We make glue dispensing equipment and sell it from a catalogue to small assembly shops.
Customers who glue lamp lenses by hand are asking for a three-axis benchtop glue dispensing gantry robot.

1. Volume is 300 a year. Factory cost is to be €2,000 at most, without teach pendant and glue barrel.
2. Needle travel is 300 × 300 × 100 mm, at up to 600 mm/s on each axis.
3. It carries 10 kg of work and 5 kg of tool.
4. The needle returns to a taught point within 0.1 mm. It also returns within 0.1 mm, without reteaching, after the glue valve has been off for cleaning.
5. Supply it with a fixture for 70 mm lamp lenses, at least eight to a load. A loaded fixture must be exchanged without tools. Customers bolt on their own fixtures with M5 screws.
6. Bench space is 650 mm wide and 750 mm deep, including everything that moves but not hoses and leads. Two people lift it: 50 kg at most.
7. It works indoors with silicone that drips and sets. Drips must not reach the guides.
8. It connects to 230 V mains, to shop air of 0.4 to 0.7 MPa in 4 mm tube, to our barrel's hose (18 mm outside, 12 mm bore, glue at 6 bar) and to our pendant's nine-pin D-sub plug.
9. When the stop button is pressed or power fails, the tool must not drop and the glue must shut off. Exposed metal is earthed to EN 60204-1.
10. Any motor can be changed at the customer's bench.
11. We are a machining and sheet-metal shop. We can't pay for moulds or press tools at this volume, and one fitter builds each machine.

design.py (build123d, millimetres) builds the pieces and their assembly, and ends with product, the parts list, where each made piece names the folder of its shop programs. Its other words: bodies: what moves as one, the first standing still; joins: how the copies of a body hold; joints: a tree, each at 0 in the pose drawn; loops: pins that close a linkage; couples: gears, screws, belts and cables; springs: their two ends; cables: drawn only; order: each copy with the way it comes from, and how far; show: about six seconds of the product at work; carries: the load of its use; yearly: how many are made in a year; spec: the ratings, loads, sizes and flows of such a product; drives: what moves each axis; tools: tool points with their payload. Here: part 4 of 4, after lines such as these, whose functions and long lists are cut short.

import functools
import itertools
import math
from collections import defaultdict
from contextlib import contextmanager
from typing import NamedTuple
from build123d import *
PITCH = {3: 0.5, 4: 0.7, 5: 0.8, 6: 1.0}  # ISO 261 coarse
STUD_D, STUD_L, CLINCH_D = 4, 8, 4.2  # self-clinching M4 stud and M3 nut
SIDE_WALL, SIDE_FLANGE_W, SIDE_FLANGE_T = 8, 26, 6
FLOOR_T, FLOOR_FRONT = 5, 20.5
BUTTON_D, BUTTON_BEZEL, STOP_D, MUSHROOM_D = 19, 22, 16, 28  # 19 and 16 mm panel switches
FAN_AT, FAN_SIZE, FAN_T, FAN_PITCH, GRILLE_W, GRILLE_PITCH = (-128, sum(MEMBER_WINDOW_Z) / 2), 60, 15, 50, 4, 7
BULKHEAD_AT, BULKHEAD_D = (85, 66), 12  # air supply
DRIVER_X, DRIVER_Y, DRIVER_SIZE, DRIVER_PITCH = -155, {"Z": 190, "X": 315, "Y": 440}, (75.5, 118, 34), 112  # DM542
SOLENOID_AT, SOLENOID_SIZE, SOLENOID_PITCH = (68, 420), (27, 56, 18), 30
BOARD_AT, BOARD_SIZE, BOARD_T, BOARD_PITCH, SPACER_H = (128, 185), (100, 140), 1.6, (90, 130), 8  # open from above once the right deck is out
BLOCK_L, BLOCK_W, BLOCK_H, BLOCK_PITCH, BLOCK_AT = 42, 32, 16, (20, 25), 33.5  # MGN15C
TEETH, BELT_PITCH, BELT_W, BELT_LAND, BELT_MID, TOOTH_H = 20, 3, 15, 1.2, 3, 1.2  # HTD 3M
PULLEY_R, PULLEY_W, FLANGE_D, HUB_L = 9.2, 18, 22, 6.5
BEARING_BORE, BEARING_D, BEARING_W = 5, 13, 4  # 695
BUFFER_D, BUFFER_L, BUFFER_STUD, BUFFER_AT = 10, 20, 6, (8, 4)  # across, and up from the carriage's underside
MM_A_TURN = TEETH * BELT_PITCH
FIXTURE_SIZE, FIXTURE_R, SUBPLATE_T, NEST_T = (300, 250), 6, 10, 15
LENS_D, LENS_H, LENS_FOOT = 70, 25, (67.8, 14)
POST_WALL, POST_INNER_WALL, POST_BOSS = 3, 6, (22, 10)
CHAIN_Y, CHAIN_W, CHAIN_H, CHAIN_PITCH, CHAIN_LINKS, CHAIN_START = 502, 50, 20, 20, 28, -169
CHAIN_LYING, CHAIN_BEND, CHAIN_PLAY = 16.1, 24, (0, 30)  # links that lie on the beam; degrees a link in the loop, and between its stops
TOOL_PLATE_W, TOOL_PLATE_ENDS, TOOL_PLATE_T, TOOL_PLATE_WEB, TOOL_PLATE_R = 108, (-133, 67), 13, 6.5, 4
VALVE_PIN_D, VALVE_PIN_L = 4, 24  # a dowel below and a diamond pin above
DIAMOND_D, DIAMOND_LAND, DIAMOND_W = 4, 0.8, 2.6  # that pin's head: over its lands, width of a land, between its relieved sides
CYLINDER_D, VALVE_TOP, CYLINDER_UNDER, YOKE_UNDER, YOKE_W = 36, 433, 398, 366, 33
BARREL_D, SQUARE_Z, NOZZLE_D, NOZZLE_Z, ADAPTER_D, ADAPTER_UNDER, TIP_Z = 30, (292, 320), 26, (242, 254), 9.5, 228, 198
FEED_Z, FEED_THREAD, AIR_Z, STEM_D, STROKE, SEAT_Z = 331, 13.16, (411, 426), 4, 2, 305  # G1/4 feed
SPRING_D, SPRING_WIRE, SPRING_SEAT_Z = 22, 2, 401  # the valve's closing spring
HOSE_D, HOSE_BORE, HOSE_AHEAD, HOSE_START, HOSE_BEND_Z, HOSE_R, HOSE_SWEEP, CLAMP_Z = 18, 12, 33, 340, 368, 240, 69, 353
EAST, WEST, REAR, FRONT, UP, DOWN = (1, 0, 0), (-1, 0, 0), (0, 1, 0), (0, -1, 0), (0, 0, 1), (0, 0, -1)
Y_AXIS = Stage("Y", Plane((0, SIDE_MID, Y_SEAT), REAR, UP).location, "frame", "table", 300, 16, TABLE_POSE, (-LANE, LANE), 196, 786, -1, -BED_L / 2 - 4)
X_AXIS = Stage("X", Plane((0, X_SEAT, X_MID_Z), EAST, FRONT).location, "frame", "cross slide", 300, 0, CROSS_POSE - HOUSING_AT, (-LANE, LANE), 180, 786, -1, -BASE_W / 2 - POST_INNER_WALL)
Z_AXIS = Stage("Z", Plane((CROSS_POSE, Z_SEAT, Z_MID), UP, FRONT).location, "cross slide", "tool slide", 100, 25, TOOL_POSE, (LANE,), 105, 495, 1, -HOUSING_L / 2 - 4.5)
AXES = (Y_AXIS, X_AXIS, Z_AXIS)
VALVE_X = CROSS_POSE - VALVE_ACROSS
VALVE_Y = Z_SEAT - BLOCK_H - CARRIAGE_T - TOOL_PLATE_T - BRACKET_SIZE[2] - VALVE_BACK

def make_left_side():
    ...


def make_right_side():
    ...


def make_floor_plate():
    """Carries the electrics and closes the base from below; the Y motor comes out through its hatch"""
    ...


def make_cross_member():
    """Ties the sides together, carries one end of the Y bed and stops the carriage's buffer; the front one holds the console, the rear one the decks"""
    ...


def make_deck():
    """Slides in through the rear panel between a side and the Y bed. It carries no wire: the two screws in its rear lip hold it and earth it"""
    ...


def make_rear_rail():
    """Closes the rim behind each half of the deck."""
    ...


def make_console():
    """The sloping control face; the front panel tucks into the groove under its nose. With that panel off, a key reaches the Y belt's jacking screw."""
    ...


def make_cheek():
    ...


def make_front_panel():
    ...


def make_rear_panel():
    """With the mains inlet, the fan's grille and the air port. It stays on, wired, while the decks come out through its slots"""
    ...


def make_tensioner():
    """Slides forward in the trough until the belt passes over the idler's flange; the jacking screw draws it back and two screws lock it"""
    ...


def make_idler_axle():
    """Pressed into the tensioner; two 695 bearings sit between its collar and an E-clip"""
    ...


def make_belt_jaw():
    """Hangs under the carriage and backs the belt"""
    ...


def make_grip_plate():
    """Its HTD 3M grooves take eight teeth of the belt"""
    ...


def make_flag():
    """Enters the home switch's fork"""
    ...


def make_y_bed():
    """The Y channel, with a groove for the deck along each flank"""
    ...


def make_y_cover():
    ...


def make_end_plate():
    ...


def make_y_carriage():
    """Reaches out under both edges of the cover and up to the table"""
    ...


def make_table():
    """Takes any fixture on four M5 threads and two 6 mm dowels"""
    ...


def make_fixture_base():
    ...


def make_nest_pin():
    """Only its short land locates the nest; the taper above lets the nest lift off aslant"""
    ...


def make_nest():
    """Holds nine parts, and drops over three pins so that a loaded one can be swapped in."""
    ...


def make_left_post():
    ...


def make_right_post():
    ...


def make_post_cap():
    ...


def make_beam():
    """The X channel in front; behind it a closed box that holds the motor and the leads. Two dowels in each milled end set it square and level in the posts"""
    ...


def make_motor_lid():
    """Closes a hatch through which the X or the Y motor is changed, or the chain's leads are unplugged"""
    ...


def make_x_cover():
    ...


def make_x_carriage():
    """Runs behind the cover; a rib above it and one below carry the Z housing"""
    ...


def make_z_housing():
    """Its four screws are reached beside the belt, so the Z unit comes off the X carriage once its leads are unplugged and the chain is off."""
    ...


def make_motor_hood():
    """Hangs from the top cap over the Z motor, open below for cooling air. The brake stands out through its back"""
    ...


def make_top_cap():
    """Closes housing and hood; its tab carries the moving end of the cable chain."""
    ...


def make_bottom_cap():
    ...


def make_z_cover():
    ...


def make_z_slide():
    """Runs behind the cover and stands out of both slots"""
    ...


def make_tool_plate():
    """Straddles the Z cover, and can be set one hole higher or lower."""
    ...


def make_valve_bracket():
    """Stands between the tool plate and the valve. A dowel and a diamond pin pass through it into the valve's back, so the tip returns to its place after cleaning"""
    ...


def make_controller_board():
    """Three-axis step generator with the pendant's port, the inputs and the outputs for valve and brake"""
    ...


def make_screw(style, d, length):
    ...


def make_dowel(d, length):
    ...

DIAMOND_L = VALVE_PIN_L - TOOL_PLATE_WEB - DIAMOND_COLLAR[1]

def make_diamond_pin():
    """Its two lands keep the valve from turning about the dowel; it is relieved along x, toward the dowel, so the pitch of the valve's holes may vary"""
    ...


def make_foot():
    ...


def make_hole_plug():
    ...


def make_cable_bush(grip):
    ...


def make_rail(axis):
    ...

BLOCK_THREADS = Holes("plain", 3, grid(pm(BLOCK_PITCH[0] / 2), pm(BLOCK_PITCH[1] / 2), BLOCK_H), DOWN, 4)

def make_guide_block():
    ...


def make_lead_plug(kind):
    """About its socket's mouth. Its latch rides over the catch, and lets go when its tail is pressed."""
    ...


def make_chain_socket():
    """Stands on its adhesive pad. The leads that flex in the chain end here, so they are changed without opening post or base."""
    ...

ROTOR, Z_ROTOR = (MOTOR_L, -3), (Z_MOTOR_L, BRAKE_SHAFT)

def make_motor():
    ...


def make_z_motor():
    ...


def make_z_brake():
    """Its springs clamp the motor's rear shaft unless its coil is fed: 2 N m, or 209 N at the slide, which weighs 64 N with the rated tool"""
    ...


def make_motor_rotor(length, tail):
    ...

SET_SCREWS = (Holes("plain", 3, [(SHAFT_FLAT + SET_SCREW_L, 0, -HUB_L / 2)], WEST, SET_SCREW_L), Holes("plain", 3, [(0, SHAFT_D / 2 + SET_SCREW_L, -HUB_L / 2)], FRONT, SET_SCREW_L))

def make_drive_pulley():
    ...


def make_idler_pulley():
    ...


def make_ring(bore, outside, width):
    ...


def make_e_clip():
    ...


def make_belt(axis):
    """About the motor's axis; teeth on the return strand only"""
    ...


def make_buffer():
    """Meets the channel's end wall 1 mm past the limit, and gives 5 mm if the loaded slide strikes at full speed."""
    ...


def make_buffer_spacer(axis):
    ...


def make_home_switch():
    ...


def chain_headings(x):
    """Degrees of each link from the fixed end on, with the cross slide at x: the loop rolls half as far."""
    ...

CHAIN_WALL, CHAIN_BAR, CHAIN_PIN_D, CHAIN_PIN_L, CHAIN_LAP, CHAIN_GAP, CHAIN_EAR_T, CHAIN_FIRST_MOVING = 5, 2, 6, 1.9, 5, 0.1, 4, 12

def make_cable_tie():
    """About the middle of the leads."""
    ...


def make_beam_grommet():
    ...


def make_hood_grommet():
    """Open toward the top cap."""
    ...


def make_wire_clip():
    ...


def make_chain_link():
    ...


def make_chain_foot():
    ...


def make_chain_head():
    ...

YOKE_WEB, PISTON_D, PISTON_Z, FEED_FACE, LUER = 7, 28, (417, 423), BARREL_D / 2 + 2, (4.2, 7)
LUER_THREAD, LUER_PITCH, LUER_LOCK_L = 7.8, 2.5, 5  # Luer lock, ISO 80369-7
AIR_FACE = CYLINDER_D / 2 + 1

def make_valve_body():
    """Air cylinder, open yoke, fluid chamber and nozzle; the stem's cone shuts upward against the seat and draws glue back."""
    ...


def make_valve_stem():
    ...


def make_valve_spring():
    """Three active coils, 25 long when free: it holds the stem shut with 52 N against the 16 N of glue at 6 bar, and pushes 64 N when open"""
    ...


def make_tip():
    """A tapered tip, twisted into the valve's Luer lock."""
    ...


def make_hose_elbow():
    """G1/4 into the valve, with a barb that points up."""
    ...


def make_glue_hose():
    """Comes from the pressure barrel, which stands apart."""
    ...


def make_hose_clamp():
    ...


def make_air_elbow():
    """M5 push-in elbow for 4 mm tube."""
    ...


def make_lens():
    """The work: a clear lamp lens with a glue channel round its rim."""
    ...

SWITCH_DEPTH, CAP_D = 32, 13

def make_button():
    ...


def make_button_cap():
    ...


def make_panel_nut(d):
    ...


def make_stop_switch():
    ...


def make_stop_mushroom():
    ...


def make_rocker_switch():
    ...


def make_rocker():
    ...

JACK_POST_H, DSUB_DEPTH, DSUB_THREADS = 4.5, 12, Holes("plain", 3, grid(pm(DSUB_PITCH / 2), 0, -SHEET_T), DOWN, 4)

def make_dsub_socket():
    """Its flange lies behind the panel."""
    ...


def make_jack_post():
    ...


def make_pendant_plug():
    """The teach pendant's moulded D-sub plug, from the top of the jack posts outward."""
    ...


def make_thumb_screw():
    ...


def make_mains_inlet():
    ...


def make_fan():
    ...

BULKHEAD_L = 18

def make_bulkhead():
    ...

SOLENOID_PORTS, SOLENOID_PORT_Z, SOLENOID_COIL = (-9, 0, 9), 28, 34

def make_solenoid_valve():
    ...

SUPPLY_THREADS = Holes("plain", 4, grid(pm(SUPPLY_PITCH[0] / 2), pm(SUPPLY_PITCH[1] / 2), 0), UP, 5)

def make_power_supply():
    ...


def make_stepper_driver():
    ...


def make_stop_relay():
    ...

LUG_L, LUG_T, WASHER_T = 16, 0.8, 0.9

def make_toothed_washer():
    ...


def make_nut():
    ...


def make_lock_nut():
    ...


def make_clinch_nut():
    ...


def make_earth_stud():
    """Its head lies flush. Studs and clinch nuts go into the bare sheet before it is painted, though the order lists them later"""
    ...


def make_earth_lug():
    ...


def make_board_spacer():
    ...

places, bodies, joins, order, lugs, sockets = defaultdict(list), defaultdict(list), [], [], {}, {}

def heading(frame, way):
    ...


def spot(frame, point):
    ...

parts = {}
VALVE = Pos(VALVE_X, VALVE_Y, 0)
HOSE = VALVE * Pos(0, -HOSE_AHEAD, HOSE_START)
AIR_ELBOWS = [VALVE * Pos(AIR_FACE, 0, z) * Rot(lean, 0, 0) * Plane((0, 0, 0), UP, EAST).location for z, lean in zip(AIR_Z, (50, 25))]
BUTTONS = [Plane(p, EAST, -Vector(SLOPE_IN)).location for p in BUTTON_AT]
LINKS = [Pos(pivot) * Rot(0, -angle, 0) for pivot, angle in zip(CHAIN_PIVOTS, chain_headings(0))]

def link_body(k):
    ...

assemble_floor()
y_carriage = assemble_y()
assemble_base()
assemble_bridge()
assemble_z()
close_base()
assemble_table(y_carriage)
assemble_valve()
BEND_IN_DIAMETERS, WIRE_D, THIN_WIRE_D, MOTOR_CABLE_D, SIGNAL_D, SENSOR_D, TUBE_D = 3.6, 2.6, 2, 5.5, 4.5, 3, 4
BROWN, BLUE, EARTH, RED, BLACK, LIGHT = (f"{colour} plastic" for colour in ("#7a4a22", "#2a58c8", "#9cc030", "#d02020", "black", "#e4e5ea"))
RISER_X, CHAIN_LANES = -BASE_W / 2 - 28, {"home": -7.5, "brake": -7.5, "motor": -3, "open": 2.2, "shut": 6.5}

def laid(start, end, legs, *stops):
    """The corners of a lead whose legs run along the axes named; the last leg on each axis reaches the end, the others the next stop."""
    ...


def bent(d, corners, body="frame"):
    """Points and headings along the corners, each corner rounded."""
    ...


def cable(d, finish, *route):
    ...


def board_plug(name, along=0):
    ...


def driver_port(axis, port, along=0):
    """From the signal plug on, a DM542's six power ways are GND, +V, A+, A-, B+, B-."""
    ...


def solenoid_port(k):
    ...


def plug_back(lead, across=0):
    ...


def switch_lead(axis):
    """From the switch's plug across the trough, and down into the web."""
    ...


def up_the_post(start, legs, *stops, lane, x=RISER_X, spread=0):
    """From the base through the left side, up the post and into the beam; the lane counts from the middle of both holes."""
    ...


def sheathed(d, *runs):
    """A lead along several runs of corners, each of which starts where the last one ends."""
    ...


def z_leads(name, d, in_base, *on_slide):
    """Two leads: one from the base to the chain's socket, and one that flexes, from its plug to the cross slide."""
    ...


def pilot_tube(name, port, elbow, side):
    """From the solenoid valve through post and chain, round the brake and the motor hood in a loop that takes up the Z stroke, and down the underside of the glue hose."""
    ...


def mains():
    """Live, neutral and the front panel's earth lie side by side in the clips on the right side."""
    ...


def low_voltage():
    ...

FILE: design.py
def axis_cables():
    x_motor = up_the_post(driver_port("X", "motor"), "x z x yz x", -78, 69, -176, lane=4, x=RISER_X + 6, spread=-6)
    x_home = up_the_post(board_plug("X home"), "z y x yz x", 54, 278, -196, lane=4.4, x=RISER_X - 3, spread=10)
    y_switch, x_switch, z_switch = (switch_lead(axis) for axis in AXES)
    return [*(cable(SIGNAL_D, LIGHT, board_plug(f"{axis} driver"), driver_port(axis, "signal"), "z xy z x", 62, -76) for axis in DRIVER_Y),
            cable(MOTOR_CABLE_D, LIGHT, driver_port("Y", "motor"), plug_back("Y motor"), "x y xz y", -65, 425),
            sheathed(SENSOR_D, y_switch, laid(y_switch[-1], board_plug("Y home"), "z xy z", 66)),
            sheathed(MOTOR_CABLE_D, x_motor, laid(x_motor[-1], plug_back("X motor"), "x xyz x", -100, 0)),
            sheathed(SENSOR_D, x_home, laid(x_home[-1], x_switch[-1], "x y"), x_switch[::-1]),
            *z_leads("motor", MOTOR_CABLE_D, (driver_port("Z", "motor"), "x z x yz x", -78, 69, -184), (plug_back("Z motor"), "x z")),
            *z_leads("brake", SENSOR_D, (board_plug("brake"), "z y x yz x", 54, 270, -204), (plug_back("Z brake"), "x yz z", 562)),
            *z_leads("home", SENSOR_D, (board_plug("Z home"), "z y x yz x", 54, 274, -200), (z_switch[-1], "x yz"), z_switch[-2::-1])]


def panel_cables():
    buttons = [{"d": d, "finish": BLACK, "through": bent(d, [spot(at, (0, 0, -SWITCH_DEPTH)), *laid(spot(at, (0, 0, -SWITCH_DEPTH - 14)), board_plug(name), "y xy z", 92)])}
               for at, name, d in zip(BUTTONS, ("glue", "reset", "stop", "start"), (3.5, 3.5, 4, 3.5))]
    return [*buttons, cable(4, BLACK, spot(places["Pendant socket"][0], (0, 0, -DSUB_DEPTH)), board_plug("pendant"), "y xz x y z", 89, -120, 46),
            cable(SENSOR_D, BLACK, spot(places["Fan"][0], (FAN_SIZE / 2 - 3, -13, FAN_T)), board_plug("fan"), "y xz y xy z", 540, -45, 48, 340),
            cable(SENSOR_D, BLACK, spot(places["Solenoid valve"][0], (0, -SOLENOID_SIZE[1] / 2 - SOLENOID_COIL, 12)), board_plug("solenoid"), "y z xy z", 262, 58)]


def air_lines():
    return [cable(TUBE_D, BLUE, solenoid_port(2), spot(places["Bulkhead"][0], (0, 0, -BULKHEAD_L)), "z y xy y", 470, 520),
            pilot_tube("open", 0, AIR_ELBOWS[1], -1), pilot_tube("shut", 1, AIR_ELBOWS[0], 1)]


if __name__ == "__main__":
    def copies(piece, shape):
        return [place * shape for place in places[piece]]

    def fasteners(style, d, length):
        return copies(f"{style} screw M{d}x{length}", make_screw(style, d, length))

    def pins(d, length):
        return copies(f"Dowel {d}x{length}", make_dowel(d, length))

    assembly = Compound(children=[
        *copies("Floor plate", make_floor_plate()),  # Floor plate
        *copies("Foot", make_foot()),  # Foot
        *copies("Power supply", make_power_supply()),  # Power supply
        *copies("Stepper driver", make_stepper_driver()),  # Stepper driver
        *copies("Stop relay", make_stop_relay()),  # Stop relay
        *copies("Solenoid valve", make_solenoid_valve()),  # Solenoid valve
        *copies("Toothed washer", make_toothed_washer()),  # Toothed washer
        *copies("Serrated washer M5", make_ring(5.3, 9, WASHER_T)),  # Serrated washer M5
        *copies("Serrated washer M6", make_ring(6.4, 10, WASHER_T)),  # Serrated washer M6
        *copies("Earth lug", make_earth_lug()),  # Earth lug
        *copies("Board spacer", make_board_spacer()),  # Board spacer
        *copies("Controller board", make_controller_board()),  # Controller board
        *copies("Y bed", make_y_bed()),  # Y bed
        *copies("Rail", make_rail(X_AXIS)),  # Rail
        *copies("Guide block", make_guide_block()),  # Guide block
        *copies("Motor", make_motor()),  # Motor
        *copies("Motor rotor", make_motor_rotor(*ROTOR)),  # Motor rotor
        *copies("Motor plug", make_lead_plug("Motor")),  # Motor plug
        *copies("Drive pulley", make_drive_pulley()),  # Drive pulley
        *copies("Tensioner", make_tensioner()),  # Tensioner
        *copies("Idler axle", make_idler_axle()),  # Idler axle
        *copies("Idler pulley", make_idler_pulley()),  # Idler pulley
        *copies("Bearing outer ring", make_ring(8, BEARING_D, BEARING_W)),  # Bearing outer ring
        *copies("Bearing inner ring", make_ring(BEARING_BORE, 7.6, BEARING_W)),  # Bearing inner ring
        *copies("Bearing spacer", make_ring(BEARING_BORE + 0.2, 7, PULLEY_W - 2 * BEARING_W)),  # Bearing spacer
        *copies("E-clip", make_e_clip()),  # E-clip
        *copies("Belt", make_belt(X_AXIS)),  # Belt
        *copies("Belt jaw", make_belt_jaw()),  # Belt jaw
        *copies("Grip plate", make_grip_plate()),  # Grip plate
        *copies("Y carriage", make_y_carriage()),  # Y carriage
        *copies("Flag", make_flag()),  # Flag
        *copies("Home switch", make_home_switch()),  # Home switch
        *copies("Switch plug", make_lead_plug("Switch")),  # Switch plug
        *copies("Buffer", make_buffer()),  # Buffer

        *copies("Y buffer spacer", make_buffer_spacer(Y_AXIS)),  # Y buffer spacer
        *copies("Z buffer spacer", make_buffer_spacer(Z_AXIS)),  # Z buffer spacer
        *copies("Cross member", make_cross_member()),  # Cross member
        *copies("Y cover", make_y_cover()),  # Y cover
        *copies("End plate", make_end_plate()),  # End plate
        *copies("Left side", make_left_side()),  # Left side
        *copies("Right side", make_right_side()),  # Right side
        *copies("Console", make_console()),  # Console
        *copies("Button", make_button()),  # Button
        *copies("Button cap", make_button_cap()),  # Button cap
        *copies("Button nut", make_panel_nut(BUTTON_D)),  # Button nut
        *copies("Stop switch", make_stop_switch()),  # Stop switch
        *copies("Stop mushroom", make_stop_mushroom()),  # Stop mushroom
        *copies("Stop nut", make_panel_nut(STOP_D)),  # Stop nut
        *copies("Start cap", make_button_cap()),  # Start cap
        *copies("Front panel", make_front_panel()),  # Front panel
        *copies("Rocker switch", make_rocker_switch()),  # Rocker switch
        *copies("Rocker", make_rocker()),  # Rocker
        *copies("Pendant socket", make_dsub_socket()),  # Pendant socket
        *copies("Jack post", make_jack_post()),  # Jack post
        *copies("Earth stud", make_earth_stud()),  # Earth stud
        *copies("Nut M4", make_nut()),  # Nut M4
        *copies("Lock nut M4", make_lock_nut()),  # Lock nut M4
        *copies("Clinch nut", make_clinch_nut()),  # Clinch nut
        *copies("Wire clip", make_wire_clip()),  # Wire clip
        *copies("Cheek", make_cheek()),  # Cheek
        *copies("Pendant plug", make_pendant_plug()),  # Pendant plug
        *copies("Thumb screw", make_thumb_screw()),  # Thumb screw
        *copies("Left post", make_left_post()),  # Left post
        *copies("Right post", make_right_post()),  # Right post
        *copies("Beam", make_beam()),  # Beam
        *copies("X carriage", make_x_carriage()),  # X carriage
        *copies("Motor lid", make_motor_lid()),  # Motor lid
        *copies("Long cable bush", make_cable_bush(SIDE_WALL + POST_INNER_WALL)),  # Long cable bush
        *copies("Cable bush", make_cable_bush(POST_INNER_WALL)),  # Cable bush
        *copies("Hole plug", make_hole_plug()),  # Hole plug
        *copies("Post cap", make_post_cap()),  # Post cap
        *copies("X cover", make_x_cover()),  # X cover
        *copies("Z housing", make_z_housing()),  # Z housing
        *copies("Z rail", make_rail(Z_AXIS)),  # Z rail
        *copies("Z motor", make_z_motor()),  # Z motor
        *copies("Z motor rotor", make_motor_rotor(*Z_ROTOR)),  # Z motor rotor
        *copies("Z brake", make_z_brake()),  # Z brake
        *copies("Brake plug", make_lead_plug("Brake")),  # Brake plug
        *copies("Z belt", make_belt(Z_AXIS)),  # Z belt
        *copies("Z slide", make_z_slide()),  # Z slide
        *copies("Bottom cap", make_bottom_cap()),  # Bottom cap
        *copies("Motor hood", make_motor_hood()),  # Motor hood
        *copies("Chain foot", make_chain_foot()),  # Chain foot
        *copies("Chain link", make_chain_link()),  # Chain link
        *copies("Chain head", make_chain_head()),  # Chain head
        *copies("Chain socket", make_chain_socket()),  # Chain socket
        *copies("Chain plug", make_lead_plug("Chain")),  # Chain plug
        *copies("Cable tie", make_cable_tie()),  # Cable tie
        *copies("Beam grommet", make_beam_grommet()),  # Beam grommet
        *copies("Hood grommet", make_hood_grommet()),  # Hood grommet
        *copies("Top cap", make_top_cap()),  # Top cap
        *copies("Z cover", make_z_cover()),  # Z cover
        *copies("Tool plate", make_tool_plate()),  # Tool plate
        *copies("Diamond pin", make_diamond_pin()),  # Diamond pin
        *copies("Valve bracket", make_valve_bracket()),  # Valve bracket
        *copies("Deck", make_deck()),  # Deck
        *copies("Rear panel", make_rear_panel()),  # Rear panel
        *copies("Rear rail", make_rear_rail()),  # Rear rail
        *copies("Fan", make_fan()),  # Fan
        *copies("Mains inlet", make_mains_inlet()),  # Mains inlet
        *copies("Bulkhead", make_bulkhead()),  # Bulkhead
        *copies("Bulkhead nut", make_panel_nut(BULKHEAD_D)),  # Bulkhead nut
        *copies("Table", make_table()),  # Table
        *copies("Fixture base", make_fixture_base()),  # Fixture base
        *copies("Nest pin", make_nest_pin()),  # Nest pin
        *copies("Nest", make_nest()),  # Nest
        *copies("Lens", make_lens()),  # Lens
        *copies("Valve body", make_valve_body()),  # Valve body
        *copies("Valve stem", make_valve_stem()),  # Valve stem
        *copies("Valve spring", make_valve_spring()),  # Valve spring
        *copies("Hose elbow", make_hose_elbow()),  # Hose elbow
        *copies("Air elbow", make_air_elbow()),  # Air elbow
        *copies("Tip", make_tip()),  # Tip
        *copies("Glue hose", make_glue_hose()),  # Glue hose
        *copies("Hose clamp", make_hose_clamp()),  # Hose clamp
        *fasteners("Button", 3, 5),  # Button screw M3x5
        *fasteners("Button", 3, 6),  # Button screw M3x6
        *fasteners("Button", 3, 8),  # Button screw M3x8
        *fasteners("Button", 4, 6),  # Button screw M4x6
        *fasteners("Button", 4, 8),  # Button screw M4x8
        *fasteners("Button", 4, 10),  # Button screw M4x10
        *fasteners("Button", 4, 12),  # Button screw M4x12
        *fasteners("Button", 4, 22),  # Button screw M4x22
        *fasteners("Button", 5, 10),  # Button screw M5x10
        *fasteners("Cap", 3, 8),  # Cap screw M3x8
        *fasteners("Cap", 3, 10),  # Cap screw M3x10
        *fasteners("Cap", 3, 12),  # Cap screw M3x12
        *fasteners("Cap", 3, 22),  # Cap screw M3x22
        *fasteners("Cap", 3, 25),  # Cap screw M3x25
        *fasteners("Cap", 3, 30),  # Cap screw M3x30
        *fasteners("Cap", 3, 60),  # Cap screw M3x60
        *fasteners("Cap", 4, 12),  # Cap screw M4x12
        *fasteners("Cap", 4, 16),  # Cap screw M4x16
        *fasteners("Cap", 4, 20),  # Cap screw M4x20
        *fasteners("Cap", 5, 16),  # Cap screw M5x16
        *fasteners("Cap", 6, 14),  # Cap screw M6x14
        *fasteners("Cap", 6, 20),  # Cap screw M6x20
        *fasteners("Countersunk", 3, 16),  # Countersunk screw M3x16
        *fasteners("Countersunk", 4, 20),  # Countersunk screw M4x20
        *fasteners("Countersunk", 5, 16),  # Countersunk screw M5x16
        *fasteners("Set", 3, 5),  # Set screw M3x5
        *pins(4, 12),  # Dowel 4x12
        *pins(4, 14),  # Dowel 4x14
        *pins(VALVE_PIN_D, VALVE_PIN_L),  # Dowel 4x24
        *pins(5, 12),  # Dowel 5x12
        *pins(5, 14),  # Dowel 5x14
        *pins(6, 14),  # Dowel 6x14
    ])

GREY, ORANGE, DARK = "#cdd1db paint", "#f29a1f plastic", "#30343e plastic"
EXTRUDED, PLATE, STEEL, SHEET = "aluminium 6063-T6", "aluminium 6061-T6", "steel DC01", "aluminium 5052-H32"
ANODISED = "anodised aluminium"
MADE = {
    (EXTRUDED, ANODISED): ("Left side", "Right side", "Rear rail", "Console", "Y bed", "Y cover", "Left post", "Right post", "Beam", "X cover", "Z housing", "Motor hood", "Z cover"),
    (PLATE, ANODISED): ("Cross member", "Tensioner", "Belt jaw", "Grip plate", "Y carriage", "Table", "X carriage", "Z slide", "Top cap", "Bottom cap", "Tool plate", "Valve bracket"),
    (SHEET, ANODISED): ("Cheek", "Post cap", "Motor lid"),
    (STEEL, GREY): ("Front panel", "Rear panel", "Deck"),
    ("mild steel S235", "zinc steel"): ("Floor plate",),
    ("stainless steel 304", "stainless steel"): ("End plate", "Flag"),
    ("alloy steel 42CrMo4", "blackened steel"): ("Idler axle", "Nest pin"),
    ("phenolic laminate", ORANGE): ("Fixture base", "Nest"),
    ("FR4", "green plastic"): ("Controller board",)}
STANDARD = {"Cap": "ISO4762", "Button": "ISO7380", "Countersunk": "ISO10642", "Set": "ISO4026"}


def bought(name, material, finish, grams, *threads, **more):
    return {"bought": name, "material": material, "finish": finish, "grams": grams, **({"threads": [t for some in threads for t in some]} if threads else {}), **more}


def thread(d, pitch, start, way, length, male=False):
    return [{"male": male, "d": d, "pitch": pitch, "from": list(start), "to": list(Vector(start) + Vector(way) * length)}]


def threads_of(*patterns):
    return [t for holes in patterns for p in holes.at for t in thread(holes.d, PITCH[holes.d], p, holes.into, holes.depth)]


MOTOR = "stepper motor NEMA 23, 57 x 56, 1.8 degree, 3 A, 1.2 N m"
Z_MOTOR = "stepper motor NEMA 23, 57 x 76, 1.8 degree, 3 A, 2 mH, 2 N m, with power-off brake 2 N m, 24 V 5 W"
VALVE_UNIT = "suck-back dispensing valve, normally closed, with double-acting air cylinder and closing spring, G1/4 feed, 0.7 MPa"
CHAIN = f"cable chain 15 x 40 R38, {CHAIN_LINKS} links, with end brackets"
PUSH, STOP, ROCKER = "push button 19 mm, momentary, 24 V 2 A", "emergency stop switch 16 mm, latching, 2 NC, 24 V 3 A", "rocker switch KCD4, two poles, lit, 250 V 16 A"
BOUGHT = {
    "Foot": bought("rubber foot 30 x 10 with steel washer", "rubber", "black rubber", 9),
    "Hole plug": bought("snap-in hole plug 11 mm", "PA6", "light grey plastic", 0.3),
    "Cable bush": bought("snap-in cable bush 28 mm, for a wall of 6", "PA6", "black plastic", 1.5),
    "Long cable bush": bought("snap-in cable bush 28 mm, for a wall of 14", "PA6", "black plastic", 2.5),
    "Rail": bought(f"linear guide rail MGN15, {X_AXIS.rail_length} long", "bearing steel 100Cr6", "steel", 440),
    "Z rail": bought(f"linear guide rail MGN15, {Z_AXIS.rail_length} long", "bearing steel 100Cr6", "steel", 230),
    "Guide block": bought("linear guide ball block MGN15C", "bearing steel 100Cr6", "steel", 59, threads_of(BLOCK_THREADS)),
    "Motor": bought(MOTOR, "steel", "black paint", 520),
    "Motor rotor": bought(MOTOR, "steel", "steel", 200),
    "Z motor": bought(Z_MOTOR, "steel", "black paint", 760),
    "Z motor rotor": bought(Z_MOTOR, "steel", "steel", 310),
    "Z brake": bought(Z_MOTOR, "steel", "black paint", 380),
    "Motor plug": bought("keyed latching crimp plug, 4 ways, 3 mm pitch, 5 A", "PA6", "black plastic", 1),
    "Brake plug": bought("keyed latching crimp plug, 2 ways, 3 mm pitch, 5 A", "PA6", "black plastic", 0.6),
    "Switch plug": bought("keyed latching crimp plug, 3 ways, 2 mm pitch, 2 A", "PA6", "white plastic", 0.4),
    "Chain plug": bought("keyed latching crimp plug, 10 ways, 3 mm pitch, 5 A", "PA6", "black plastic", 2.4),
    "Chain socket": bought("keyed crimp socket, 10 ways, 3 mm pitch, 5 A, on a self-adhesive mount", "PA6", "black plastic", 2.5),
    "Drive pulley": bought("timing pulley HTD 3M, 20 teeth, 15 wide, bore 8", PLATE, "aluminium", 12, threads_of(*SET_SCREWS)),
    "Idler pulley": bought("idler pulley HTD 3M, 20 teeth, 15 wide, bore 13", PLATE, "aluminium", 7),
    "Bearing inner ring": {"bought": "BEARING 695"},
    "Bearing outer ring": {"bought": "BEARING 695"},
    "Bearing spacer": bought("spacer sleeve 5.2 x 7 x 10", "steel", "zinc steel", 1.4),
    "E-clip": {"bought": "DIN6799 4"},
    "Belt": bought(f"timing belt HTD {X_AXIS.belt_length}-3M-15", "rubber CR", "black rubber", 29, flexible=True),
    "Z belt": bought(f"timing belt HTD {Z_AXIS.belt_length}-3M-15", "rubber CR", "black rubber", 18, flexible=True),
    "Buffer": bought("polyurethane buffer 10 x 20, 95 Shore A, with M4 stud", "TPU", "black rubber", 3, thread(4, PITCH[4], (0, 0, 0), DOWN, BUFFER_STUD, True)),
    **{f"{axis.name} buffer spacer": bought(f"hexagon spacer M4 x {axis.standoff}, male and female", "steel", "zinc steel", round(0.33 * axis.standoff), thread(4, PITCH[4], (0, 0, 0), DOWN, BUFFER_STUD, True),
                                            thread(4, PITCH[4], (0, 0, axis.standoff), DOWN, BUFFER_STUD + 2)) for axis in AXES if axis.standoff},
    "Home switch": bought("slotted photoelectric sensor 5 mm, NPN, 24 V, with lamp and socket", "PBT-GF30", "#b0202c plastic", 4),
    "Chain link": bought(CHAIN, "PA6-GF30", DARK, 7),
    "Chain foot": bought(CHAIN, "PA6-GF30", DARK, 9),
    "Chain head": bought(CHAIN, "PA6-GF30", DARK, 9),
    "Cable tie": bought("cable tie 100 x 2.5", "PA6", "black plastic", 0.3),
    "Beam grommet": bought("oval grommet 30 x 21, for a wall of 5", "rubber EPDM", "grey rubber", 1),
    "Hood grommet": bought("grommet strip for a wall of 2.5", "rubber EPDM", "grey rubber", 0.4),
    "Wire clip": bought("self-adhesive flat wire clip 15 mm", "PA6", "white plastic", 1),
    "Diamond pin": bought(f"diamond locating pin with collar, hardened and ground, shank {VALVE_PIN_D} m6 x {TOOL_PLATE_WEB}, head {DIAMOND_D} x {DIAMOND_L:g}", "tool steel O1", "blackened steel", 2),
    "Valve body": bought(VALVE_UNIT, PLATE, "aluminium", 340, thread(FEED_THREAD, 1.337, (0, -FEED_FACE, FEED_Z), REAR, 10),
                         thread(LUER_THREAD, LUER_PITCH, (0, 0, ADAPTER_UNDER), UP, LUER_LOCK_L), *(thread(5, 0.8, (AIR_FACE, 0, z), WEST, 4.5) for z in AIR_Z)),
    "Valve stem": bought(VALVE_UNIT, "stainless steel 304", "stainless steel", 25),
    "Valve spring": bought(VALVE_UNIT, "stainless steel 304", "stainless steel", 8),
    "Tip": bought("tapered dispensing tip, Luer lock, 15 gauge", "HDPE", "#f47b3a plastic", 0.4, thread(LUER_THREAD, LUER_PITCH, (0, 0, 0), UP, LUER_LOCK_L, True)),
    "Hose elbow": bought("brass elbow G1/4 with 12 mm barb", "brass CW617N", "brass", 45, thread(FEED_THREAD, 1.337, (0, 0, 0), REAR, 8, True)),
    "Glue hose": bought("polyethylene glue hose 18 x 12, 1 MPa", "LDPE", "#e2e6f2 plastic", 45),
    "Hose clamp": bought("worm-drive hose clamp 12 to 22 mm", "stainless steel 304", "stainless steel", 12),
    "Air elbow": bought("push-in elbow M5 for 4 mm tube", "brass C360", "chrome", 6, thread(5, 0.8, (0, 0, 0), DOWN, 3.5, True)),
    "Lens": bought("lamp lens 70 mm, the customer's part", "PC", "clear", 38, prop=True),
    "Button": bought(PUSH, "stainless steel 304", "stainless steel", 18, thread(BUTTON_D, 1, (0, 0, 0), DOWN, 20, True)),
    "Button cap": bought(PUSH, "stainless steel 304", "#7d818b paint", 3),
    "Start cap": bought(PUSH, "PC", "#10a070 plastic", 1),
    "Button nut": bought("panel nut M19 x 1", "brass C360", "chrome", 3, thread(BUTTON_D, 1, (0, 0, 0), DOWN, 3)),
    "Stop switch": bought(STOP, "PA6", "black plastic", 12, thread(STOP_D, 1, (0, 0, 0), DOWN, 14, True)),
    "Stop mushroom": bought(STOP, "PC", "#e5172b plastic", 5),
    "Stop nut": bought("panel nut M16 x 1", "brass C360", "chrome", 2, thread(STOP_D, 1, (0, 0, 0), DOWN, 3)),
    "Rocker switch": bought(ROCKER, "PA6", "black plastic", 12),
    "Rocker": bought(ROCKER, "PC", "#ff3a1e plastic", 3),
    "Pendant socket": bought("D-sub 9 socket, solder cups, threaded flange", "steel", "zinc steel", 8, threads_of(DSUB_THREADS)),
    "Jack post": bought("D-sub jack post M3", "brass C360", "chrome", 1, thread(3, 0.5, (0, 0, 0), DOWN, 5, True), thread(3, 0.5, (0, 0, JACK_POST_H), DOWN, 3.5)),
    "Pendant plug": bought("moulded D-sub 9 plug of the teach pendant", "PVC", "black plastic", 20),
    "Thumb screw": bought("D-sub thumb screw M3", "steel", "black plastic", 2, thread(3, 0.5, (0, 0, -11), DOWN, 4, True)),
    "Mains inlet": bought("IEC C14 mains inlet with 4 A fuse and filter, 250 V", "PA6", "black plastic", 55),
    "Fan": bought("fan 60 x 15, 24 V 2 W", "PBT-GF30", "black plastic", 35),
    "Bulkhead": bought("push-in bulkhead fitting M12 for 4 mm tube", "brass C360", "chrome", 12, thread(BULKHEAD_D, 1, (0, 0, 0), DOWN, BULKHEAD_L, True)),
    "Bulkhead nut": bought("panel nut M12 x 1", "brass C360", "chrome", 2, thread(BULKHEAD_D, 1, (0, 0, 0), DOWN, 3)),
    "Solenoid valve": bought("solenoid valve 5/2, 24 V 2.5 W, with push-in fittings", PLATE, "aluminium", 130),
    "Power supply": bought("enclosed power supply 230 V to 24 V 14.6 A, 350 W", SHEET, "aluminium", 760, threads_of(SUPPLY_THREADS)),
    "Stepper driver": bought("microstepping driver DM542, 20 to 50 V, 4.2 A peak", PLATE, "black paint", 280),
    "Stop relay": bought("power relay, two poles 25 A, coil 24 V 1.9 W with diode", "PBT-GF30", "dark grey plastic", 90),
    "Toothed washer": bought("toothed lock washer DIN 6798 A, M4", "spring steel", "zinc steel", 0.2),
    "Serrated washer M5": bought("serrated lock washer for cap screws, M5, 9 across", "spring steel", "zinc steel", 0.2),
    "Serrated washer M6": bought("serrated lock washer for cap screws, M6, 10 across", "spring steel", "zinc steel", 0.3),
    "Nut M4": {"bought": "ISO4032 M4"},
    "Lock nut M4": {"bought": "ISO10511 M4"},
    "Clinch nut": {"bought": "CLINCH M3"},
    "Earth stud": {"bought": f"STUD M{STUD_D}x{STUD_L}"},
    "Earth lug": bought("crimp ring terminal M4", "copper", "tin", 1),
    "Board spacer": bought("hexagon spacer M3 x 8, male and female", "brass C360", "brass", 1.3, thread(3, 0.5, (0, 0, 0), DOWN, FLOOR_T, True), thread(3, 0.5, (0, 0, SPACER_H), DOWN, 6))}


def standard(piece):
    kind, *_, size = piece.split()
    return {"bought": f"ISO2338 {size}", "finish": "blackened steel"} if kind == "Dowel" else {"bought": f"{STANDARD[kind]} {size}", "finish": "stainless steel"}


def motion(axis):
    """The slide, and the hinges of the motor's rotor and of the idler."""
    hinges = [{"name": f"{axis.name} {name}", "type": "hinge", "on": axis.fixed, "moves": f"{axis.name} {name}", "at": spot(axis.frame, (along, 0, BELT_MID)), "axis": heading(axis.frame, UP)}
              for name, along in (("rotor", axis.motor_at), ("idler", axis.idler_at))]
    return [{"name": axis.name, "type": "slide", "on": axis.fixed, "moves": axis.moving, "at": spot(axis.frame, (axis.pose, 0, BLOCK_H / 2)), "axis": heading(axis.frame, EAST), "range": axis.range}, *hinges]


def belt_drive(axis):
    made = parts[axis.name]
    return [{"follows": f"{axis.name} rotor", "drive": axis.name, "ratio": -360 / MM_A_TURN, "between": [made["pulley"], made["grip"]], "belt": made["belt"]},
            {"follows": f"{axis.name} idler", "drive": f"{axis.name} rotor", "between": [made["idler"], made["pulley"]], "belt": made["belt"]}]


def chain_bends(x):
    """Each moving link's angle to the one before."""
    headings = chain_headings(x)
    return {k: headings[k] - headings[k - 1] for k in range(CHAIN_FIRST_MOVING, CHAIN_LINKS)}


CHAIN_HINGES = [{"name": link_body(k), "type": "hinge", "on": link_body(k - 1), "moves": link_body(k), "at": spot(LINKS[k], (0, 0, 0)), "axis": FRONT,
                 "range": [round(stop - bend, 2) for stop in CHAIN_PLAY], "limp": True} for k, bend in chain_bends(0).items()]
CHAIN_SETTLING = (18, 19)


def to(x, y, seconds):
    """One straight move of cross slide and table; the chain rolls along."""
    links = {link_body(k): round(bend - chain_bends(0)[k], 2) for k, bend in chain_bends(x).items() if k not in CHAIN_SETTLING}
    return {"move": {"X": round(x, 2), "Y": round(y, 2), **links}, "seconds": round(seconds, 3), "steady": True}


def rapid(start, end, seconds, steps=12):
    shares = [(1 - math.cos(math.pi * (k + 1) / steps)) / 2 for k in range(steps)]
    return [to(*(a + (b - a) * share for a, b in zip(start, end)), seconds / steps) for share in shares]


def on_bead(angle):
    """Where X and Y stand when the tip is over the lens's glue channel."""
    lens = places["Lens"][0].position
    return lens.X - VALVE_X + BEAD_R * math.cos(math.radians(angle)), VALVE_Y - lens.Y - BEAD_R * math.sin(math.radians(angle))


BEAD_R, BEAD_Z, CLEAR_Z, LOADING = LENS_D / 2 - 5.5, -12, 55, (-140, -115)
SHOW = [{"move": {"Z": CLEAR_Z}, "seconds": 0.4}, *rapid((0, 0), LOADING, 0.9), *rapid(LOADING, on_bead(0), 1), {"move": {"Z": BEAD_Z}, "seconds": 0.5},
        {"move": {"valve": STROKE}, "seconds": 0.1}, *(to(*on_bead(angle), 0.1) for angle in range(15, 361, 15)), {"move": {"valve": 0}, "seconds": 0.1},
        {"move": {"Z": 0}, "seconds": 0.3}, *rapid(on_bead(0), (0, 0), 0.4, 4)]
TOOL_KG, TABLE_KG = 5, 10
HOLDING_TORQUE = {"X": 1200, "Y": 1200, "Z": 2000}  # N mm


def stepper_drive(axis):
    """Rated at bead speeds. A stepper's pull falls with speed, to about 40 % of its peak at 600 mm/s: on Z 84 N, for a loaded slide of 64 N"""
    peak = round(HOLDING_TORQUE[axis.name] * 2 * math.pi / MM_A_TURN)
    return {"joint": axis.name, "by": parts[axis.name]["motor"][:2], "rated": round(peak * 2 / 3), "peak": peak, "speed": 600, "brake": axis is Z_AXIS}


product = {
    "name": "Benchtop glue dispensing gantry",
    "yearly": 300,
    "pieces": {**{name: {"folder": name.lower().replace(" ", "_"), "material": material, "finish": finish} for (material, finish), names in MADE.items() for name in names},
               **BOUGHT, **{name: standard(name) for name in places if name.split()[0] in (*STANDARD, "Dowel") and name not in BOUGHT}},
    "bodies": {"frame": [], **{name: some for name, some in bodies.items() if name != "frame"}},
    "joins": joins,
    "joints": [*(joint for axis in AXES for joint in motion(axis)),
               {"name": "valve", "type": "slide", "on": "tool slide", "moves": "stem", "at": spot(VALVE, (0, 0, YOKE_UNDER)), "axis": DOWN, "range": [0, STROKE]}, *CHAIN_HINGES],
    "loops": [{"between": [link_body(CHAIN_LINKS - 1), "cross slide"], "at": spot(LINKS[-1], (CHAIN_PITCH, 0, 0)), "axis": FRONT}],
    "couples": [couple for axis in AXES for couple in belt_drive(axis)],
    # The valve's 28 mm piston, less its closing spring, gives its rated force at 0.4 MPa and its peak at 0.7 MPa.
    "drives": [*(stepper_drive(axis) for axis in AXES), {"joint": "valve", "by": ["Valve body-1", "Valve stem-1"], "rated": 180, "peak": 360, "speed": 50}],
    "tools": [{"on": "Tip-1", "at": spot(VALVE, (0, 0, TIP_Z)), "payload_kg": TOOL_KG}, {"on": "Nest-1", "at": spot(places["Nest"][0], (0, 0, NEST_T)), "payload_kg": TABLE_KG}],
    "springs": [{"copy": "Valve spring-1", "from": ["tool slide", spot(VALVE, (0, 0, SPRING_SEAT_Z))], "to": ["stem", spot(VALVE, (0, 0, PISTON_Z[0]))]}],
    # 230 V, 4 A: fused inlet with filter, two-pole rocker, power supply, in 0.75 mm2 with push-on receptacles; earth to its own screw in the floor, and from three more to the supply and both panels.
    #     Console, decks, sides and cross members are earthed by their screws, on toothed washers; Y bed, posts and beam by theirs, on serrated ones.
    # 24 V, 14.6 A from the power supply: to the board (0.7 A), and through the stop relay to the three drivers (3 A each), in 1 mm2.
    # 5 V, 0.5 A and 3.3 V, 0.2 A are made on the board, for the drivers' inputs, the pendant and the processor.
    # Motors X, Y, Z (3 A a phase, open loop): one DM542 each, 4 x 0.5 mm2, plugged in at the motor; step, direction and enable from the board's three driver plugs.
    # Z brake, 24 V 0.2 A: two cores from the board's brake output, which releases it only while the Z driver is enabled.
    # Home switches X, Y, Z: three cores each, plugged in at the switch, to the board's home inputs. Glue, reset and start buttons: two cores each, to their inputs.
    #     The X and Z leads climb the left post into the beam. Those of Z (motor, brake, switch) end there in a ten-way socket, from which a set of flexing leads runs through the chain.
    # Stop button, four cores: one contact tells the board; the other feeds the stop relay's coil, the brake and the solenoid, so the drives drop out, Z is held and the valve shuts. A power cut does the same.
    #     The board's brake, stop, relay and solenoid plugs are each keyed to fit one socket only.
    # Solenoid valve: the board's switched output. Fan: the board's 24 V. Pendant: RS-232 and 5 V, from the board to the D-sub socket.
    # Air, 0.4 to 0.7 MPa: from the rear port to the solenoid valve, and in two tubes through post and chain to the valve's cylinder; at rest the lower one is fed, and without air the valve's spring keeps it shut.
    "cables": [*mains(), *low_voltage(), *axis_cables(), *panel_cables(), *air_lines()],
    "order": order,
    "show": SHOW,
    "carries": [{"on": ["Nest-1"], "newtons": 10 * TABLE_KG}, {"on": ["Tool plate-1"], "newtons": 10 * TOOL_KG}],
    "spec": {"grams": 45000,
             "size": [530, None, None], "volts": 230, "watts": 350, "mates": [["Table-1", "M5"]],
             "flows": [{"of": "silicone glue", "bar": 6, "in": spot(HOSE * Pos(HOSE_R, 0, HOSE_BEND_Z - HOSE_START) * Rot(0, HOSE_SWEEP - 1, 0), (-HOSE_R, 0, 0)),
                        "out": spot(VALVE, (0, 0, TIP_Z + 2)), "open": {"valve": STROKE}, "shut": {"valve": 0}, "bore": 1.3}]}}
